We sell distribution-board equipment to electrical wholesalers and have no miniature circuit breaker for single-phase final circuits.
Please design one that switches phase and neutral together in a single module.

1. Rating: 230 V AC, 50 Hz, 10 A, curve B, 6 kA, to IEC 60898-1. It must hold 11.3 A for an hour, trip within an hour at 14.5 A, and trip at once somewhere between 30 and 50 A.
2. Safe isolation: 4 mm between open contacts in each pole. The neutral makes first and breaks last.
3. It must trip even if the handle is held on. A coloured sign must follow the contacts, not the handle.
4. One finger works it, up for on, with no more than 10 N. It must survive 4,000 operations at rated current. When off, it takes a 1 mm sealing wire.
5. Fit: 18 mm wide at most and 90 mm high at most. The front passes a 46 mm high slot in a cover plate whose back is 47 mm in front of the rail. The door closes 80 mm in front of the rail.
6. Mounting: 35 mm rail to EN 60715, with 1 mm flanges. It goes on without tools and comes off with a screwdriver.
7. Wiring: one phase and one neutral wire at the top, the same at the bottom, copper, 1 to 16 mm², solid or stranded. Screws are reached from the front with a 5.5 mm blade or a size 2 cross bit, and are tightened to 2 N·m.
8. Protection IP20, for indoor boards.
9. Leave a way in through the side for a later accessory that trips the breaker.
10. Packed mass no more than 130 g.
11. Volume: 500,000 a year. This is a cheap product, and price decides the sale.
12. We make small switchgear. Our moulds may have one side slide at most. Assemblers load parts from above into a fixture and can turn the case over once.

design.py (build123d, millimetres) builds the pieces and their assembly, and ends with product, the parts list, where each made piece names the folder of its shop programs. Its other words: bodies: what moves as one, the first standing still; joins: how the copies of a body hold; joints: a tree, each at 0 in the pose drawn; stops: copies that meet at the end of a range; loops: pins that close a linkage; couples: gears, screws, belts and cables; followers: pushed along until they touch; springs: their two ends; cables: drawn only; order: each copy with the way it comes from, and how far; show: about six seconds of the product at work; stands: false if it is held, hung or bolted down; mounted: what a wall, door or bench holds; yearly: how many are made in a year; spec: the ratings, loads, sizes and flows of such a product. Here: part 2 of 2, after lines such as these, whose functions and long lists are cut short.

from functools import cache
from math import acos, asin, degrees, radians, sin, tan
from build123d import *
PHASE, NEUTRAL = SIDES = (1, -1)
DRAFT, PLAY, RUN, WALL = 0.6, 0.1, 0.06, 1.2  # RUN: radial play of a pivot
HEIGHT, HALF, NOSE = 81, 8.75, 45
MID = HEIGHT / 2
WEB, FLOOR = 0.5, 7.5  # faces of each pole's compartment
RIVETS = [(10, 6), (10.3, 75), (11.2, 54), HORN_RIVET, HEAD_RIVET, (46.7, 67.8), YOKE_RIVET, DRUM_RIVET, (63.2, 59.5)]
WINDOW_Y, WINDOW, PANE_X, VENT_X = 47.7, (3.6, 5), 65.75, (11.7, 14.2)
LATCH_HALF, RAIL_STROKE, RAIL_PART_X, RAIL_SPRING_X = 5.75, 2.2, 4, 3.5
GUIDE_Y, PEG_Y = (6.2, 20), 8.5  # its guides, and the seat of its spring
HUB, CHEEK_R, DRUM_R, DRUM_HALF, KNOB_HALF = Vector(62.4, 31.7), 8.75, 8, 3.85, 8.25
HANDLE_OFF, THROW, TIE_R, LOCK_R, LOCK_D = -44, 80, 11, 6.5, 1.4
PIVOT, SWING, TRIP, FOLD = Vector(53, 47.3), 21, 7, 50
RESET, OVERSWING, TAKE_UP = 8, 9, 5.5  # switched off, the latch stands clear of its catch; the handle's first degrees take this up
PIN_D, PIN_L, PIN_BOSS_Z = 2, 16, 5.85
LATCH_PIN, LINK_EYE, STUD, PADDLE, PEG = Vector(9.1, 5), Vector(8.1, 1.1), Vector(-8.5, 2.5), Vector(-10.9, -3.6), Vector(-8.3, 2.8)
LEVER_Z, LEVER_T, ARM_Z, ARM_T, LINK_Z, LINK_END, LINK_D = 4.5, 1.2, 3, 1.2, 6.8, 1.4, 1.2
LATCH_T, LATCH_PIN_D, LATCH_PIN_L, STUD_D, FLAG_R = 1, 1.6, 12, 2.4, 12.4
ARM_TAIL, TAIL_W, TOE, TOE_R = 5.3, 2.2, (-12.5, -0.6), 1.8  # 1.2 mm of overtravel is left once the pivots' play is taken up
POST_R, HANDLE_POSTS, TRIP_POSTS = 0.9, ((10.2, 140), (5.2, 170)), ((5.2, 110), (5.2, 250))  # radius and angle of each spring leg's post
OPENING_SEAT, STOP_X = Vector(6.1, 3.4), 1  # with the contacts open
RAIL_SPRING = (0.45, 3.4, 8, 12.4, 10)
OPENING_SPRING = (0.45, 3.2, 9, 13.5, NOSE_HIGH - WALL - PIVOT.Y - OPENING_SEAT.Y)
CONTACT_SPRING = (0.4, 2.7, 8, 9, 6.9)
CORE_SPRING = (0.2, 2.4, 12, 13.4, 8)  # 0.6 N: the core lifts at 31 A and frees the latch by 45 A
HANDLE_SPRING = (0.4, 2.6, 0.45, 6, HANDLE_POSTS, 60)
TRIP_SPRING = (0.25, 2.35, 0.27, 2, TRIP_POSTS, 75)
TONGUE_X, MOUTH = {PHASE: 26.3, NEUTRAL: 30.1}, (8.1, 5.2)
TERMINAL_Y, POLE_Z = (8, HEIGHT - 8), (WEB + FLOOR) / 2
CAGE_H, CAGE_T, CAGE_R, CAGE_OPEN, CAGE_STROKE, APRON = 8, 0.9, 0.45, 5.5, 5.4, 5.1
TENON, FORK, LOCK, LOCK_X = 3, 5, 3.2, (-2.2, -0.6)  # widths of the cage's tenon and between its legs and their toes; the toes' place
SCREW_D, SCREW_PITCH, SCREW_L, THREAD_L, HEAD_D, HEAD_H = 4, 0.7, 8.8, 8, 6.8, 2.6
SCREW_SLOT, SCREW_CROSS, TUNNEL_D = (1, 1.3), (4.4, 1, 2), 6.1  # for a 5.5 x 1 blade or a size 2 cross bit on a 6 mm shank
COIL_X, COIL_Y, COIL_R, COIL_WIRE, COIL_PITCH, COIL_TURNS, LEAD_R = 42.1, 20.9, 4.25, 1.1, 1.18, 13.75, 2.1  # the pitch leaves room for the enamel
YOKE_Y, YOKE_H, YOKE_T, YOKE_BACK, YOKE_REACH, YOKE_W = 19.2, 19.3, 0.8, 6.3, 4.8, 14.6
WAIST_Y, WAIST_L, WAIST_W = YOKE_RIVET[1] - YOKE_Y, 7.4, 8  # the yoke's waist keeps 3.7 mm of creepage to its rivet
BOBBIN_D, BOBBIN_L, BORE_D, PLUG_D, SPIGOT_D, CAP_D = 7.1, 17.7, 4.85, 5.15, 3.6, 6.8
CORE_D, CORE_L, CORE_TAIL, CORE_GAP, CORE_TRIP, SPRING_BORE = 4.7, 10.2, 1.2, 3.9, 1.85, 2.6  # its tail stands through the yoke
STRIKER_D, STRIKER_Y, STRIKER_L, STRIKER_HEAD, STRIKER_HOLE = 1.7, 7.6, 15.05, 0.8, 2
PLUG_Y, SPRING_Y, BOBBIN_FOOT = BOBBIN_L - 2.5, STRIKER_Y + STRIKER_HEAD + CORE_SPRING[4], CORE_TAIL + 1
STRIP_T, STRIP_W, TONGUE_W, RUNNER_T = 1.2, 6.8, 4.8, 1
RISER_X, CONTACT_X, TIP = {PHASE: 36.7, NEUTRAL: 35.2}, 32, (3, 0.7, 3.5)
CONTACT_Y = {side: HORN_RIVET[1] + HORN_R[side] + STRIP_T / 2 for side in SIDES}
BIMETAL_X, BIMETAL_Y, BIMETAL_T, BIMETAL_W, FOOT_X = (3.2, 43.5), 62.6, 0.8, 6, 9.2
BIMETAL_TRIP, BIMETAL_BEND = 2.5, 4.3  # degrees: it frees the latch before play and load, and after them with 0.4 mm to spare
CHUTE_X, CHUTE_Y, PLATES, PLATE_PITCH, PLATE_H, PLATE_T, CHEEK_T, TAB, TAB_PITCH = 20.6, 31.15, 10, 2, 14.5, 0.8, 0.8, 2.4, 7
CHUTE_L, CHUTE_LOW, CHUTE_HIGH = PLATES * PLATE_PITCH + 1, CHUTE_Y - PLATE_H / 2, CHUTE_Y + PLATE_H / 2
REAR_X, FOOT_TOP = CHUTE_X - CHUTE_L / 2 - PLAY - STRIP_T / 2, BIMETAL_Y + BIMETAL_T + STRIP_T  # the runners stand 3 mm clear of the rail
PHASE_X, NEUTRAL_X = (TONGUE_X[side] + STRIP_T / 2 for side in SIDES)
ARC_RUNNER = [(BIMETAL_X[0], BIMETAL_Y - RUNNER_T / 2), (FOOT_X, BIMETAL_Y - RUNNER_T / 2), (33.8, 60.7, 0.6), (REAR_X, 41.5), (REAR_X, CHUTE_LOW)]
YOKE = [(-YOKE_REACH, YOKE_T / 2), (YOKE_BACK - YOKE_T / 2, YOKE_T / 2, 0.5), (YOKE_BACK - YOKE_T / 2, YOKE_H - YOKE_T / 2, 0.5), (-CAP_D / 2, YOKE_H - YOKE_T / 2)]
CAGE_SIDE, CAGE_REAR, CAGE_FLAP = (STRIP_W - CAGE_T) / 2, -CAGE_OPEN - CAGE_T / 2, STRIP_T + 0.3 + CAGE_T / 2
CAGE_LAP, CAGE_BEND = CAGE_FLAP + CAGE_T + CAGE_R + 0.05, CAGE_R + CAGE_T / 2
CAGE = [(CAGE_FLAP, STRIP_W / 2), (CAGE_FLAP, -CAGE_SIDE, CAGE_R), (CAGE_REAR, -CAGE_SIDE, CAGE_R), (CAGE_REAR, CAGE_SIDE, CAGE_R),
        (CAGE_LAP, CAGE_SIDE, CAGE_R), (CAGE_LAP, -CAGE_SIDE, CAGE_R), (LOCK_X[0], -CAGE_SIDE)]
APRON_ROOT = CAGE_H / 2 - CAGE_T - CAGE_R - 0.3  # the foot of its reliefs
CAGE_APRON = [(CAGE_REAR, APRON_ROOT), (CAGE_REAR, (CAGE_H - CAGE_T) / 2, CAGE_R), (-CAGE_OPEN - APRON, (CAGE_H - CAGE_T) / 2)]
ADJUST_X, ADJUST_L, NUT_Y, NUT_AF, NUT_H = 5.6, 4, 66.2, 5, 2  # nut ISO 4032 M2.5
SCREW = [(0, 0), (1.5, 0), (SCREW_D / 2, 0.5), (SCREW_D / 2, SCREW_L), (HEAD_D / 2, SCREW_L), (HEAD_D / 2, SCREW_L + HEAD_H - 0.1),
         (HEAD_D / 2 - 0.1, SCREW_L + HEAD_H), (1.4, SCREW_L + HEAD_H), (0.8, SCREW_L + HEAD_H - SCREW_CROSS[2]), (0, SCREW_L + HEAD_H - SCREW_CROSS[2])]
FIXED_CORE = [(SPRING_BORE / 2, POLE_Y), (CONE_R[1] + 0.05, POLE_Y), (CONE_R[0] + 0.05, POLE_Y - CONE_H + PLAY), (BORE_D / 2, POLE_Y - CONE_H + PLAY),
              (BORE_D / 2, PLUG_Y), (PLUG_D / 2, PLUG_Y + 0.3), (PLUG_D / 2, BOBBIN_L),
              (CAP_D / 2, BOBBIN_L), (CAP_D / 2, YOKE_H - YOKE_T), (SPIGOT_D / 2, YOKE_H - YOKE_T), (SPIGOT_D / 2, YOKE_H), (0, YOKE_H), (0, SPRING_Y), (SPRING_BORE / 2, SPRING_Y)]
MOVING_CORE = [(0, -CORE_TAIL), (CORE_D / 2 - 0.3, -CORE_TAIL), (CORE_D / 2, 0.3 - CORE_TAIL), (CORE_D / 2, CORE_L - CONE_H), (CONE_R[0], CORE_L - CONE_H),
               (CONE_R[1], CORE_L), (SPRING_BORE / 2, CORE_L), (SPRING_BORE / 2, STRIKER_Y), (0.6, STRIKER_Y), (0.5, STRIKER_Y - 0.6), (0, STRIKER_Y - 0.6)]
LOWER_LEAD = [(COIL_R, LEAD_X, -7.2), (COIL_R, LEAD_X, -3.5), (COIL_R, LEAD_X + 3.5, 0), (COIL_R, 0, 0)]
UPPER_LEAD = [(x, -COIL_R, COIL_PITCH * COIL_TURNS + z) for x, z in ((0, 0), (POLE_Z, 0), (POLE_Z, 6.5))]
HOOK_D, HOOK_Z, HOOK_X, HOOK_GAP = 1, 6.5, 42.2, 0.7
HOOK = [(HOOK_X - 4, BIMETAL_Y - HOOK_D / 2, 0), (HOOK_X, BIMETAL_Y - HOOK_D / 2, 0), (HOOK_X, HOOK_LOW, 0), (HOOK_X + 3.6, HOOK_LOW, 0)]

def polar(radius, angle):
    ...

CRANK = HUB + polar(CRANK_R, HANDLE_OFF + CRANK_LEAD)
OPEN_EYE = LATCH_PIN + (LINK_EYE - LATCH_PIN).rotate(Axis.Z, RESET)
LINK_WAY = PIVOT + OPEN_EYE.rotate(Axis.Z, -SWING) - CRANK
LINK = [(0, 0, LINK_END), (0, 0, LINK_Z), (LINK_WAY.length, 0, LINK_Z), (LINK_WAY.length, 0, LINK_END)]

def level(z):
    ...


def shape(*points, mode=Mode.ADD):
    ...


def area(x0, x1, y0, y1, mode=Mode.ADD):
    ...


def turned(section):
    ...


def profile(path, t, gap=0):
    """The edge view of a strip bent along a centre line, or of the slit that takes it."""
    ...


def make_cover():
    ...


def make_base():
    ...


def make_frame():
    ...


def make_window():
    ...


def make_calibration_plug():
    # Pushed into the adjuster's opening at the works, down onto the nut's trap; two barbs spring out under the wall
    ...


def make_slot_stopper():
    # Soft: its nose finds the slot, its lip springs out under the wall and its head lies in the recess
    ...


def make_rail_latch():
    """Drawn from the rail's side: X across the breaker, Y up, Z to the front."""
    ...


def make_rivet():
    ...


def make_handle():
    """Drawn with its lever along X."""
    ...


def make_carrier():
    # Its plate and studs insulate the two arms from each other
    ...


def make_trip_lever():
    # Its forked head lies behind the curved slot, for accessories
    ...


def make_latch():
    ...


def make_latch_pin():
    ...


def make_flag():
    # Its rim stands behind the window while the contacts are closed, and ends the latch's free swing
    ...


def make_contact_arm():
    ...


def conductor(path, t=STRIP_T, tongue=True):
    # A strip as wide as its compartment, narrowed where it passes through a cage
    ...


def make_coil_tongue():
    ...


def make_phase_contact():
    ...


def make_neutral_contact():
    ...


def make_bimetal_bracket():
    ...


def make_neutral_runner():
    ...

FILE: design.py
def make_arc_runner():
    return conductor(ARC_RUNNER, RUNNER_T, tongue=False)


def make_bimetal():
    with BuildPart() as strip:
        with BuildSketch(Plane.ZX):
            with Locations((0, sum(BIMETAL_X) / 2)):
                Rectangle(BIMETAL_W, BIMETAL_X[1] - BIMETAL_X[0])
        extrude(amount=BIMETAL_T)
    return strip.part

def make_cage():
    # One band, locked into a ring: the inner lap's tenon stands in the far wall, and the outer lap's toes hook into the near one
    flat, root, floor = CAGE_SIDE - CAGE_BEND, CAGE_LAP - CAGE_BEND, (CAGE_REAR, 0)
    with BuildPart() as inner:
        with BuildSketch():
            add(profile([*CAGE[:3], floor], CAGE_T))
        extrude(amount=CAGE_H / 2, both=True)
        with BuildSketch(Plane.XZ.offset(flat)):
            area(LOCK_X[0] - 2 * PLAY, root, FORK / 2 - PLAY, CAGE_H)
            area(LOCK_X[0] - 2 * PLAY, LOCK_X[1] + 0.05, LOCK / 2 - PLAY, CAGE_H)
            mirror(about=Plane.XZ)
        extrude(amount=2, mode=Mode.SUBTRACT)
        with BuildSketch(Plane.XZ.offset(CAGE_T / 2 + 0.05 - CAGE_SIDE)):
            area(0, root, TENON / 2, CAGE_H)
            mirror(about=Plane.XZ)
        extrude(amount=-2, mode=Mode.SUBTRACT)
    with BuildPart() as cage:
        with BuildSketch():
            add(profile([floor, *CAGE[3:]], CAGE_T))
        extrude(amount=CAGE_H / 2, both=True)
        with BuildSketch(Plane.XZ.offset(flat)):
            area(LOCK_X[1], CAGE_LAP + CAGE_T, -FORK / 2, FORK / 2)
            area(*LOCK_X, -LOCK / 2, LOCK / 2)
        extrude(amount=2, mode=Mode.SUBTRACT)
        with BuildSketch(Plane.YZ.offset(CAGE_LAP - CAGE_T / 2)):  # between its legs the lap runs on straight, round the thread
            shape((-flat, FORK / 2 - 0.5), (-STRIP_W / 2, LOCK / 2), (-STRIP_W / 2, -LOCK / 2), (-flat, 0.5 - FORK / 2))
        extrude(amount=CAGE_T)
        with BuildSketch(Plane.XZ.offset(-flat)):
            area(CAGE_FLAP - CAGE_T / 2 - 2 * PLAY, root, -TENON / 2 - PLAY, TENON / 2 + PLAY)
        extrude(amount=-2, mode=Mode.SUBTRACT)
        add(inner.part)
        with BuildSketch(Plane.XZ):
            area(CAGE_REAR - CAGE_T, CAGE_REAR + CAGE_BEND, APRON_ROOT, CAGE_H)
        extrude(amount=STRIP_W, both=True, mode=Mode.SUBTRACT)
        with BuildSketch(Plane.XZ):  # the apron shuts the mouth behind the rising cage
            add(profile(CAGE_APRON, CAGE_T))
        extrude(amount=flat - PLAY, both=True)
        with BuildSketch(Plane.YZ):  # both laps are tapped as one
            Circle(SCREW_D / 2)
        extrude(amount=CAGE_LAP + CAGE_T, mode=Mode.SUBTRACT)
    return cage.part


def screw_cross():
    with BuildSketch() as cross:
        for angle in (0, 90):
            Rectangle(*SCREW_CROSS[:2], rotation=angle)
    return cross.sketch


def make_terminal_screw():
    with BuildPart() as screw:
        add(turned(SCREW))
        with BuildSketch(level(SCREW_L + HEAD_H)):  # the cross recess, with straight wings
            add(screw_cross())
        extrude(amount=-SCREW_CROSS[2], mode=Mode.SUBTRACT)
        with Locations((0, 0, SCREW_L + HEAD_H)):
            Box(HEAD_D + 1, SCREW_SLOT[0], 2 * SCREW_SLOT[1], mode=Mode.SUBTRACT)
    return screw.part


def make_yoke():
    with BuildPart() as yoke:
        with BuildSketch():
            add(profile(YOKE, YOKE_T))
        extrude(amount=YOKE_W / 2, both=True)
        with Locations([(YOKE_BACK, WAIST_Y, side * YOKE_W / 2) for side in SIDES]):
            Box(4 * YOKE_T, WAIST_L, YOKE_W - WAIST_W, mode=Mode.SUBTRACT)
        with BuildSketch(Plane.XZ.offset(-YOKE_H)):
            area(-YOKE_REACH, CAP_D / 2, -YOKE_W, YOKE_W)
            Circle(CAP_D / 2, mode=Mode.SUBTRACT)
            area(0, CAP_D / 2, -CAP_D / 2, CAP_D / 2, Mode.SUBTRACT)
            Circle(SPIGOT_D / 2 + 0.05)
        extrude(amount=YOKE_T, mode=Mode.SUBTRACT)
        with BuildSketch(Plane.XZ):  # rounded off, away from the neutral contact
            area(-YOKE_REACH, YOKE_REACH, -YOKE_W, YOKE_W)
            Circle(YOKE_REACH, mode=Mode.SUBTRACT)
            area(0, YOKE_REACH, -YOKE_REACH, YOKE_REACH, Mode.SUBTRACT)
            Circle(BOBBIN_D / 2 + 0.05)
        extrude(amount=-YOKE_T, mode=Mode.SUBTRACT)
    return yoke.part


def make_bobbin():
    # Closed at the foot, where the moving core rests
    lean = tan(radians(0.5))
    return turned([(0, -BOBBIN_FOOT), (4.2, -BOBBIN_FOOT), (4.2, 0), (BOBBIN_D / 2, 0), (BOBBIN_D / 2 - BOBBIN_L * lean, BOBBIN_L), (PLUG_D / 2 - 0.02, BOBBIN_L),
                   (PLUG_D / 2 - 0.02, PLUG_Y), (PLUG_D / 2 - 0.02 - (PLUG_Y + CORE_TAIL) * lean, -CORE_TAIL), (0, -CORE_TAIL)])

def make_fixed_core():
    with BuildPart() as core:
        add(turned(FIXED_CORE))
        Cylinder(STRIKER_HOLE / 2, 3 * YOKE_H, mode=Mode.SUBTRACT)
    return core.part


def make_moving_core():
    return turned(MOVING_CORE)


def make_striker():
    # The core spring holds its head down in the moving core
    head, stem = CORE_SPRING[1] / 2, STRIKER_D / 2
    return turned([(0, 0), (head, 0), (head, STRIKER_HEAD), (stem, STRIKER_HEAD), (stem, STRIKER_L - 0.2), (stem - 0.2, STRIKER_L), (0, STRIKER_L)])


def make_arc_plate():
    inner = STRIP_W / 2 - CHEEK_T
    with BuildPart() as plate:
        with BuildSketch():
            Rectangle(2 * inner, PLATE_H)
            with GridLocations(0, TAB_PITCH, 1, 2):
                Rectangle(STRIP_W, TAB)
            shape((-1.7, PLATE_H / 2), (-0.5, 2), (0.5, 2), (1.7, PLATE_H / 2), mode=Mode.SUBTRACT)
        extrude(amount=PLATE_T)
    return plate.part


def make_chute_cheek():
    with BuildPart() as cheek:
        with BuildSketch():
            RectangleRounded(CHUTE_L, PLATE_H, 0.5)
            with GridLocations(PLATE_PITCH, TAB_PITCH, PLATES, 2):
                Rectangle(PLATE_T - 0.09, TAB - 0.09, mode=Mode.SUBTRACT)
        extrude(amount=CHEEK_T)
    return cheek.part


def wire(d, *lines):
    path = Wire([edge for line in lines for edge in line.edges()])
    with BuildPart() as rod:
        with BuildSketch(Plane(path @ 0, z_dir=path % 0)):
            Circle(d / 2)
        sweep(path=path)
    return rod.part


def make_link():
    return wire(LINK_D, FilletPolyline(LINK, radius=LINK_D))


def make_draw_hook():
    return wire(HOOK_D, FilletPolyline(HOOK, radius=HOOK_D))

def make_coil():
    turns = Helix(COIL_PITCH, COIL_PITCH * COIL_TURNS, COIL_R)
    return wire(COIL_WIRE, FilletPolyline(LOWER_LEAD, radius=LEAD_R), turns, FilletPolyline(UPPER_LEAD, radius=LEAD_R))


def winding(spring):
    """Where a torsion spring's coil starts, how far it is wound, and its legs' length, so that each leg lies on a post."""
    d, r, _, turns, posts, _ = spring
    leads = [degrees(acos((r + d / 2 + POST_R) / radius)) for radius, _ in posts]
    start, end = posts[0][1] + leads[0], posts[1][1] - leads[1]
    return start, 360 * turns + end - start, [radius * sin(radians(lead)) + 1.2 for (radius, _), lead in zip(posts, leads)]


def torsion_spring(spring):
    (d, r, pitch, *_), (_, angle, legs) = spring, winding(spring)
    turns = Helix(pitch, pitch * angle / 360, r)
    return wire(d, Line((r, -legs[0], 0), turns @ 0), turns, Line(turns @ 1, turns @ 1 + polar(legs[1], angle + 90)))


def make_handle_spring():
    return torsion_spring(HANDLE_SPRING)


def make_trip_spring():
    return torsion_spring(TRIP_SPRING)


def coil_spring(spring):
    d, outer, _, _, length = spring
    return turned([(outer / 2 - d, 0), (outer / 2, 0), (outer / 2, length), (outer / 2 - d, length)])


def make_rail_spring():
    return coil_spring(RAIL_SPRING)


def make_opening_spring():
    return coil_spring(OPENING_SPRING)


def make_contact_spring():
    return coil_spring(CONTACT_SPRING)


def make_core_spring():
    return coil_spring(CORE_SPRING)


def make_pivot_pin():
    with BuildPart() as pin:
        Cylinder(PIN_D / 2, PIN_L, align=(Align.CENTER, Align.CENTER, Align.MIN))
        chamfer(pin.edges().filter_by(GeomType.CIRCLE), 0.2)
    return pin.part


def make_contact_tip():
    with BuildPart() as tip:
        Box(*TIP, align=(Align.CENTER, Align.MIN, Align.CENTER))
    return tip.part


def make_calibration_screw():
    return turned([(0, -ADJUST_L), (0.95, -ADJUST_L), (1.25, 0.3 - ADJUST_L), (1.25, 0), (0.7, 0), (0.7, -1.95), (0, -1.95)])


def make_calibration_nut():
    with BuildPart() as nut:
        with BuildSketch():
            RegularPolygon(NUT_AF / 2, 6, major_radius=False)
            Circle(1.25, mode=Mode.SUBTRACT)
        extrude(amount=NUT_H)
    return nut.part


SIDE = Location(Plane.XZ)
OFF = SIDE * Pos(PIVOT) * Rot(0, 0, -SWING)
UPRIGHT, FORWARD = Location(Plane.ZX), Location(Plane.YZ)
SOLENOID = SIDE * Pos(COIL_X, YOKE_Y) * UPRIGHT
CORE_SEAT = SOLENOID * Pos(0, 0, STRIKER_Y + STRIKER_HEAD)
TERMINALS = [(TONGUE_X[side], y, side * POLE_Z) for side in SIDES for y in TERMINAL_Y]
RAIL_SEAT = SIDE * Pos(RAIL_SPRING_X, PEG_Y) * UPRIGHT
OPENING = SIDE * Pos(PIVOT + OPENING_SEAT) * UPRIGHT
ARM_SEATS = [OFF * Pos(STUD + (TAIL_W / 2, ARM_TAIL, side * ARM_Z)) * FORWARD for side in SIDES]
HANDLE_COIL = SIDE * Pos(HUB + (0, 0, 0.5 - FLOOR)) * Rot(0, 0, winding(HANDLE_SPRING)[0])
TRIP_COIL = OFF * Pos(0, 0, LEVER_Z + LEVER_T + 0.2) * Rot(0, 0, winding(TRIP_SPRING)[0])

if __name__ == "__main__":
    rivet, pin, arm, arm_spring, tip = make_rivet(), make_pivot_pin(), make_contact_arm(), make_contact_spring(), make_contact_tip()
    cage, screw, plate, cheek = make_cage(), make_terminal_screw(), make_arc_plate(), make_chute_cheek()
    plate_x = [CHUTE_X + (i - (PLATES - 1) / 2) * PLATE_PITCH + PLATE_T / 2 for i in range(PLATES)]
    assembly = Compound(children=[
        SIDE * make_frame(),  # Frame-1
        SIDE * make_base(),  # Base-1
        SIDE * make_cover(),  # Cover-1
        *[SIDE * Pos(at) * rivet for at in RIVETS],  # Rivet
        SIDE * Pos(PANE_X, WINDOW_Y) * FORWARD * make_window(),  # Window-1
        SIDE * Pos(RAIL_PART_X, 0) * Rot(0, 90, 0) * make_rail_latch(),  # Rail latch-1
        RAIL_SEAT * make_rail_spring(),  # Rail spring-1
        *[SIDE * Pos(at + (0, 0, -PIN_L / 2)) * pin for at in (PIVOT, HUB)],  # Pivot pin
        SIDE * Pos(HUB) * Rot(0, 0, HANDLE_OFF) * make_handle(),  # Handle-1
        HANDLE_COIL * make_handle_spring(),  # Handle spring-1
        SIDE * Location(Plane(CRANK, x_dir=LINK_WAY, z_dir=(0, 0, 1))) * make_link(),  # Link-1
        OFF * make_carrier(),  # Carrier-1
        OFF * Pos(0, 0, -LEVER_Z) * make_flag(),  # Flag-1
        OFF * Pos(LATCH_PIN) * Rot(0, 0, RESET) * Pos(-LATCH_PIN.X, -LATCH_PIN.Y, LEVER_Z) * make_latch(),  # Latch-1
        OFF * Pos(LATCH_PIN + (0, 0, LEVER_Z + LATCH_T + 0.15)) * make_latch_pin(),  # Latch pin-1
        OFF * Pos(0, 0, LEVER_Z) * make_trip_lever(),  # Trip lever-1
        TRIP_COIL * make_trip_spring(),  # Trip spring-1
        OPENING * make_opening_spring(),  # Opening spring-1
        *[OFF * Pos(STUD + (0, 0, side * ARM_Z - ARM_T / 2)) * arm for side in SIDES],  # Contact arm
        *[seat * arm_spring for seat in ARM_SEATS],  # Contact spring
        *[SIDE * Pos(CONTACT_X, CONTACT_Y[side] + STRIP_T / 2, side * ARM_Z) * tip for side in SIDES],  # Contact tip
        SIDE * Pos(0, 0, POLE_Z) * make_phase_contact(),  # Phase contact-1
        SIDE * Pos(0, 0, -POLE_Z) * make_neutral_contact(),  # Neutral contact-1
        SIDE * Pos(0, 0, POLE_Z) * make_coil_tongue(),  # Coil tongue-1
        SIDE * Pos(0, 0, POLE_Z) * make_bimetal_bracket(),  # Bimetal bracket-1
        SIDE * Pos(0, 0, -POLE_Z) * make_neutral_runner(),  # Neutral runner-1
        SIDE * Pos(0, 0, POLE_Z) * make_arc_runner(),  # Arc runner-1
        SIDE * Pos(0, BIMETAL_Y, POLE_Z) * make_bimetal(),  # Bimetal-1
        SIDE * Pos(0, 0, HOOK_Z) * make_draw_hook(),  # Draw hook-1
        SIDE * Pos(ADJUST_X, FOOT_TOP + ADJUST_L, POLE_Z) * UPRIGHT * make_calibration_screw(),  # Calibration screw-1
        SIDE * Pos(ADJUST_X, NUT_Y, POLE_Z) * UPRIGHT * make_calibration_nut(),  # Calibration nut-1
        SIDE * Pos(0, 0, POLE_Z) * make_calibration_plug(),  # Calibration plug-1
        SIDE * make_slot_stopper(),  # Slot stopper-1
        *[SIDE * Pos(at) * Rot(90 if at[1] < MID else -90, 0, 0) * cage for at in TERMINALS],  # Cage
        *[SIDE * Pos(at) * Pos(STRIP_T, 0) * FORWARD * screw for at in TERMINALS],  # Terminal screw
        SIDE * Pos(COIL_X, YOKE_Y) * make_yoke(),  # Yoke-1
        SIDE * Pos(COIL_X, COIL_Y) * UPRIGHT * make_coil(),  # Coil-1
        SOLENOID * make_bobbin(),  # Bobbin-1
        SOLENOID * make_fixed_core(),  # Fixed core-1
        SOLENOID * make_moving_core(),  # Moving core-1
        SOLENOID * Pos(0, 0, STRIKER_Y) * make_striker(),  # Striker-1
        CORE_SEAT * make_core_spring(),  # Core spring-1
        *[SIDE * Pos(x, CHUTE_Y, side * POLE_Z) * Rot(0, -90, 0) * plate for side in SIDES for x in plate_x],  # Arc plate
        *[SIDE * Pos(CHUTE_X, CHUTE_Y, side * POLE_Z + z) * cheek for side in SIDES for z in (-STRIP_W / 2, STRIP_W / 2 - CHEEK_T)],  # Chute cheek
    ])


def spot(place, *at):
    return [round(v, 3) for v in (place * Pos(*at)).position]


def made(name, material, finish, **words):
    return {name: {"folder": name.lower().replace(" ", "_"), "material": material, "finish": finish, **words}}


def hinge(name, on, at, **words):
    return {"name": name, "type": "hinge", "on": on, "moves": name, "at": at, "axis": NEAR, **words}


def squeezed(copy, place, spring, start, end):
    return {"copy": copy, "from": [start, spot(place, 0, 0, 0)], "to": [end, spot(place, 0, 0, spring[4])]}


def twisted(copy, place, spring, start, end):
    (_, r, pitch, *_), (_, angle, legs) = spring, winding(spring)
    return {"copy": copy, "from": [start, spot(place, r, -legs[0], 0)], "to": [end, spot(place * Rot(0, 0, angle), r, legs[1], pitch * angle / 360)]}


def put(*copies, way=None, travel=25):
    return {"put": list(copies), **({"from": way, "travel": travel} if way else {})}


def terminal(n):
    return [put(f"Cage-{n}", way=DOWN if n % 2 else UP), put(f"Terminal screw-{n}", way=FRONT)]


def chute(n):
    plates = [f"Arc plate-{(n - 1) * PLATES + i + 1}" for i in range(PLATES)]
    return {"group": f"chute {n}", "steps": [put(f"Chute cheek-{2 * n - 1}"), put(*plates, way=NEAR), put(f"Chute cheek-{2 * n}", way=NEAR)]}


def tripping(cause, seconds):
    return [{"move": {"handle": TAKE_UP, "latch": -RESET}, "seconds": 0.1}, {"move": {"handle": THROW, "latch": -RESET}, "seconds": 0.8}, {"move": cause, "seconds": seconds},
            {"move": {"handle": THROW, "latch": -RESET - FOLD}, "seconds": 0.2}, {"move": dict.fromkeys(cause, 0), "seconds": 0.2},
            *[{"move": {"handle": handle, "latch": latch}, "seconds": 0.09, "steady": True} for handle, latch in ((55, -57), (45, -52), (30, -38), (0, 0))]]


NEAR, FAR, UP, DOWN, FRONT, REAR = [0, -1, 0], [0, 1, 0], [0, 0, 1], [0, 0, -1], [1, 0, 0], [-1, 0, 0]
CASE, GREY, MOULDED, STEEL, WIRE = "PA6-GF30 V0", "#cbc0ad plastic", "PBT-GF30 V0", "steel DC01", "spring steel"
HEADED, ZINC = "cold-heading steel C10C", "zinc steel"
product = {
    "name": "Miniature circuit breaker 1P+N B10",
    "yearly": 500000,
    "pieces": {
        **made("Frame", CASE, GREY), **made("Base", CASE, GREY), **made("Cover", CASE, GREY),
        **made("Rivet", "brass C260", "brass", set=True),
        **made("Window", "PC V0", "clear"),
        **made("Rail latch", "acetal (POM)", "#dcd3c4 plastic"),
        **made("Rail spring", WIRE, "steel"),
        **made("Handle", "PA6 V0", "#dc4018 plastic"),
        **made("Handle spring", WIRE, "steel", flexible=True),
        **made("Link", "stainless steel 304", "stainless steel"),
        **made("Carrier", MOULDED, "#16281c plastic"),
        **made("Flag", MOULDED, "#c01818 plastic"),
        **made("Latch", STEEL, ZINC),
        **made("Latch pin", HEADED, ZINC),
        **made("Trip lever", MOULDED, "#3c3632 plastic"),
        **made("Trip spring", WIRE, "steel", flexible=True),
        **made("Opening spring", WIRE, "steel"),
        **made("Contact arm", "copper", "copper"),
        **made("Contact spring", WIRE, "nickel"),
        **made("Phase contact", "copper", "copper"), **made("Neutral contact", "copper", "copper"),
        **made("Coil tongue", "copper", "copper"), **made("Bimetal bracket", "brass C260", "brass"), **made("Neutral runner", "copper", "copper"),
        **made("Arc runner", STEEL, "copper"),
        **made("Bimetal", "stainless steel 304", "stainless steel", flexible=True),
        **made("Draw hook", "stainless steel 304", "stainless steel"),
        **made("Calibration plug", "TPE", GREY),
        **made("Slot stopper", "TPE", GREY),
        **made("Cage", STEEL, ZINC, threads=[{"male": False, "d": SCREW_D, "pitch": SCREW_PITCH, "from": [CAGE_FLAP - CAGE_T / 2, 0, 0], "to": [CAGE_LAP + CAGE_T / 2, 0, 0]}]),
        **made("Terminal screw", "bolt steel 23MnB4", ZINC, threads=[{"male": True, "d": SCREW_D, "pitch": SCREW_PITCH, "from": [0, 0, 0], "to": [0, 0, THREAD_L]}]),
        **made("Yoke", STEEL, ZINC),
        **made("Coil", "copper", "copper"),
        **made("Bobbin", MOULDED, "#e8e4d8 plastic"),
        **made("Fixed core", HEADED, ZINC), **made("Moving core", HEADED, ZINC),
        **made("Striker", MOULDED, "#e8e4d8 plastic"),
        **made("Core spring", "stainless steel 304", "stainless steel"),
        **made("Arc plate", STEEL, "nickel"),
        **made("Chute cheek", "card", "#a03828 plastic"),
        "Pivot pin": {"bought": f"ISO2338 {PIN_D}x{PIN_L}"},
        "Calibration screw": {"bought": f"ISO4026 M2.5x{ADJUST_L}"},
        "Calibration nut": {"bought": "ISO4032 M2.5"},
        "Contact tip": {"bought": "silver-graphite contact tip AgC4 3 x 3.5 x 0.7, 10 A", "material": "silver", "finish": "silver", "grams": 0.07},
    },
    "bodies": {
        "frame": ["Frame-1"], "handle": ["Handle-1"], "link": ["Link-1"], "carrier": ["Carrier-1", "Flag-1", "Latch pin-1"],
        "latch": ["Latch-1"], "trip": ["Trip lever-1"], "phase arm": ["Contact arm-1"], "neutral arm": ["Contact arm-2"],
        "bimetal": ["Bimetal-1", "Draw hook-1"], "core": ["Moving core-1", "Striker-1"], "rail latch": ["Rail latch-1"],
        **{f"screw {n}": [f"Terminal screw-{n}"] for n in range(1, 5)}, **{f"cage {n}": [f"Cage-{n}"] for n in range(1, 5)},
    },
    "joins": [
        *[[f"Rivet-{i + 1}", shell_copy, "stake"] for i in range(len(RIVETS)) for shell_copy in ("Base-1", "Cover-1")],
        ["Fixed core-1", "Bobbin-1", "press"],  # knurled
        ["Bimetal bracket-1", "Frame-1", "press"], ["Calibration plug-1", "Frame-1", "snap"], ["Calibration plug-1", "Cover-1", "snap"],
        ["Slot stopper-1", "Cover-1", "snap"],
        # Resistance welds
        ["Contact tip-1", "Phase contact-1", "weld"], ["Contact tip-2", "Neutral contact-1", "weld"],
        ["Coil-1", "Coil tongue-1", "weld"], ["Coil-1", "Phase contact-1", "weld"],
        ["Draw hook-1", "Bimetal-1", "weld"],
        ["Bimetal-1", "Bimetal bracket-1", "solder"], ["Arc runner-1", "Bimetal-1", "solder"],
        *[[f"Arc plate-{n * PLATES + i + 1}", f"Chute cheek-{2 * n + k}", "press"] for n in (0, 1) for i in range(PLATES) for k in (1, 2)],
    ],
    "joints": [
        hinge("handle", "frame", spot(SIDE, HUB), range=[0, THROW], after={"latch": 0}),
        hinge("link", "handle", spot(SIDE, CRANK + (0, 0, LEVER_Z))),
        hinge("carrier", "frame", spot(SIDE, PIVOT)),
        hinge("trip", "carrier", spot(SIDE, PIVOT + (0, 0, LEVER_Z)), range=[-TRIP, 0]),
        hinge("latch", "carrier", spot(OFF, LATCH_PIN + (0, 0, LEVER_Z)), range=[-RESET - FOLD, OVERSWING], after={"handle": THROW, "core": CORE_TRIP}),
        hinge("phase arm", "carrier", spot(OFF, STUD + (0, 0, ARM_Z)), range=[-21, 0]),
        hinge("neutral arm", "carrier", spot(OFF, STUD + (0, 0, -ARM_Z)), range=[-21, 0]),
        hinge("bimetal", "frame", spot(SIDE, FOOT_X, BIMETAL_Y + BIMETAL_T / 2, POLE_Z), range=[0, BIMETAL_BEND], flexes="Bimetal-1", holds_by="load"),
        {"name": "core", "type": "slide", "on": "frame", "moves": "core", "at": spot(SOLENOID, 0, 0, CORE_L / 2), "axis": UP, "range": [0, CORE_GAP]},
        {"name": "rail latch", "type": "slide", "on": "frame", "moves": "rail latch", "at": spot(RAIL_SEAT, 0, 0, 5), "axis": DOWN, "range": [0, RAIL_STROKE]},
        *[{"name": f"screw {n}", "type": "hinge", "on": "frame", "moves": f"screw {n}", "at": spot(SIDE, *at), "axis": REAR, "range": [0, 360 * CAGE_STROKE / SCREW_PITCH]} for n, at in enumerate(TERMINALS, 1)],
        *[{"name": f"cage {n}", "type": "slide", "on": "frame", "moves": f"cage {n}", "at": spot(SIDE, *at), "axis": FRONT, "range": [0, CAGE_STROKE]} for n, at in enumerate(TERMINALS, 1)],
    ],
    "loops": [{"between": ["link", "latch"], "at": spot(OFF, OPEN_EYE + (0, 0, LEVER_Z)), "axis": NEAR}],
    "couples": [{"follows": f"cage {n}", "drive": f"screw {n}", "ratio": SCREW_PITCH / 360, "between": [f"Cage-{n}", f"Terminal screw-{n}"]} for n in range(1, 5)],
    "followers": [
        {"joint": "phase arm", "between": ["Contact arm-1", "Contact tip-1", "Carrier-1"], "toward": 1},
        {"joint": "neutral arm", "between": ["Contact arm-2", "Contact tip-2", "Carrier-1"], "toward": 1},
        {"joint": "trip", "between": ["Trip lever-1", "Striker-1", "Draw hook-1", "Latch-1", "Carrier-1"], "toward": 1},
    ],
    "stops": [
        {"joint": "handle", "at": 0, "between": ["Handle-1", "Frame-1"]}, {"joint": "handle", "at": THROW, "between": ["Handle-1", "Frame-1"]},
        {"joint": "latch", "at": OVERSWING, "between": ["Latch-1", "Flag-1"]}, {"joint": "latch", "at": -RESET - FOLD, "between": ["Carrier-1", "Frame-1"]},
        {"joint": "core", "at": 0, "between": ["Moving core-1", "Bobbin-1"]}, {"joint": "core", "at": CORE_GAP, "between": ["Moving core-1", "Fixed core-1"]},
        {"joint": "rail latch", "at": 0, "between": ["Rail latch-1", "Cover-1"]}, {"joint": "rail latch", "at": RAIL_STROKE, "between": ["Rail latch-1", "Cover-1"]},
    ],

    "cables": [
        {"d": 1.4, "finish": "copper", "through": [["bimetal", spot(SIDE, 34.5, BIMETAL_Y - 0.7, 4.5), FRONT], ["phase arm", spot(OFF, STUD + (-4.5, 0.6, ARM_Z + 1.3)), DOWN]]},
        {"d": 1.4, "finish": "copper", "through": [["frame", spot(SIDE, NEUTRAL_X + 1.3, 64, -5.5), FRONT], ["neutral arm", spot(OFF, STUD + (-4.5, 0.6, -ARM_Z - 1.3)), DOWN]]},
    ],
    "springs": [
        squeezed("Rail spring-1", RAIL_SEAT, RAIL_SPRING, "frame", "rail latch"),
        squeezed("Opening spring-1", OPENING, OPENING_SPRING, "carrier", "frame"),
        squeezed("Contact spring-1", ARM_SEATS[0], CONTACT_SPRING, "phase arm", "carrier"),
        squeezed("Contact spring-2", ARM_SEATS[1], CONTACT_SPRING, "neutral arm", "carrier"),
        squeezed("Core spring-1", CORE_SEAT, CORE_SPRING, "core", "frame"),
        twisted("Handle spring-1", HANDLE_COIL, HANDLE_SPRING, "frame", "handle"),
        twisted("Trip spring-1", TRIP_COIL, TRIP_SPRING, "trip", "carrier"),
    ],
    "order": [
        chute(1), chute(2),
        {"group": "neutral in", "steps": [put("Neutral contact-1"), put("Contact tip-2", way=UP), *terminal(3)]},
        {"group": "neutral out", "steps": [put("Neutral runner-1"), *terminal(4)]},
        {"group": "tube", "steps": [put("Bobbin-1"), *[put(copy, way=UP) for copy in ("Moving core-1", "Striker-1", "Core spring-1", "Fixed core-1")]]},
        {"group": "winding", "steps": [put("Phase contact-1"), put("Contact tip-1", way=UP), put("Coil-1", way=FRONT), put("Coil tongue-1", way=REAR)]},
        {"group": "solenoid", "steps": [put("@winding"), put("Yoke-1", way=FRONT), put("@tube", way=DOWN, travel=30), *terminal(1)]},
        {"group": "thermal", "steps": [put("Bimetal-1"), put("Draw hook-1", way=DOWN), put("Bimetal bracket-1", way=UP), put("Arc runner-1", way=DOWN), *terminal(2)]},
        {"group": "adjuster", "steps": [put("Calibration nut-1"), put("Calibration screw-1", way=UP)]},
        {"group": "rocker", "steps": [put("Carrier-1"), put("Contact arm-2", way=FAR), put("Contact spring-2", way=FAR)]},
        # The frame lies in a nest, neutral side up; two holes of the nest hold the pins until the base is on
        put("Frame-1"), put("Window-1", way=REAR, travel=4), put("Rail latch-1", way=REAR),
        *[put(copy, way=FAR) for copy in ("@neutral in", "@neutral out", "@chute 2", "@rocker", "Pivot pin-1", "Flag-1", "Handle-1", "Pivot pin-2", "Handle spring-1", "Base-1")],
        # Turned over onto the base
        *[put(copy, way=NEAR) for copy in ("Contact arm-1", "Contact spring-1", "Opening spring-1", "Trip lever-1", "Latch-1", "Latch pin-1", "Link-1",
                                           "Trip spring-1", "@solenoid", "@thermal", "@adjuster", "@chute 1", "Cover-1")],
        put(*[f"Rivet-{i + 1}" for i in range(len(RIVETS))], way=NEAR), put("Slot stopper-1", way=NEAR), put("Rail spring-1", way=REAR), put("Calibration plug-1", way=UP),
    ],
    "show": [
        *tripping({"core": CORE_TRIP}, 0.2),
        *tripping({"bimetal": BIMETAL_TRIP}, 0.7),
        {"move": {"rail latch": RAIL_STROKE, "screw 2": 360 * CAGE_STROKE / SCREW_PITCH}, "seconds": 0.9},
        {"move": {"rail latch": 0, "screw 2": 0}, "seconds": 0.7},
    ],

    "spec": {"volts": 230, "ip": 20, "size": [None, 2 * HALF, HEIGHT], "grams": 114,  # with its packing
             "work": [{"drive": "handle", "by": "finger", "out": "carrier", "travel": SWING}],
             "loads": [{"joint": "screw 1", "newton_metres": 2}]},
    "stands": False,
    "mounted": ["Frame-1"],
}
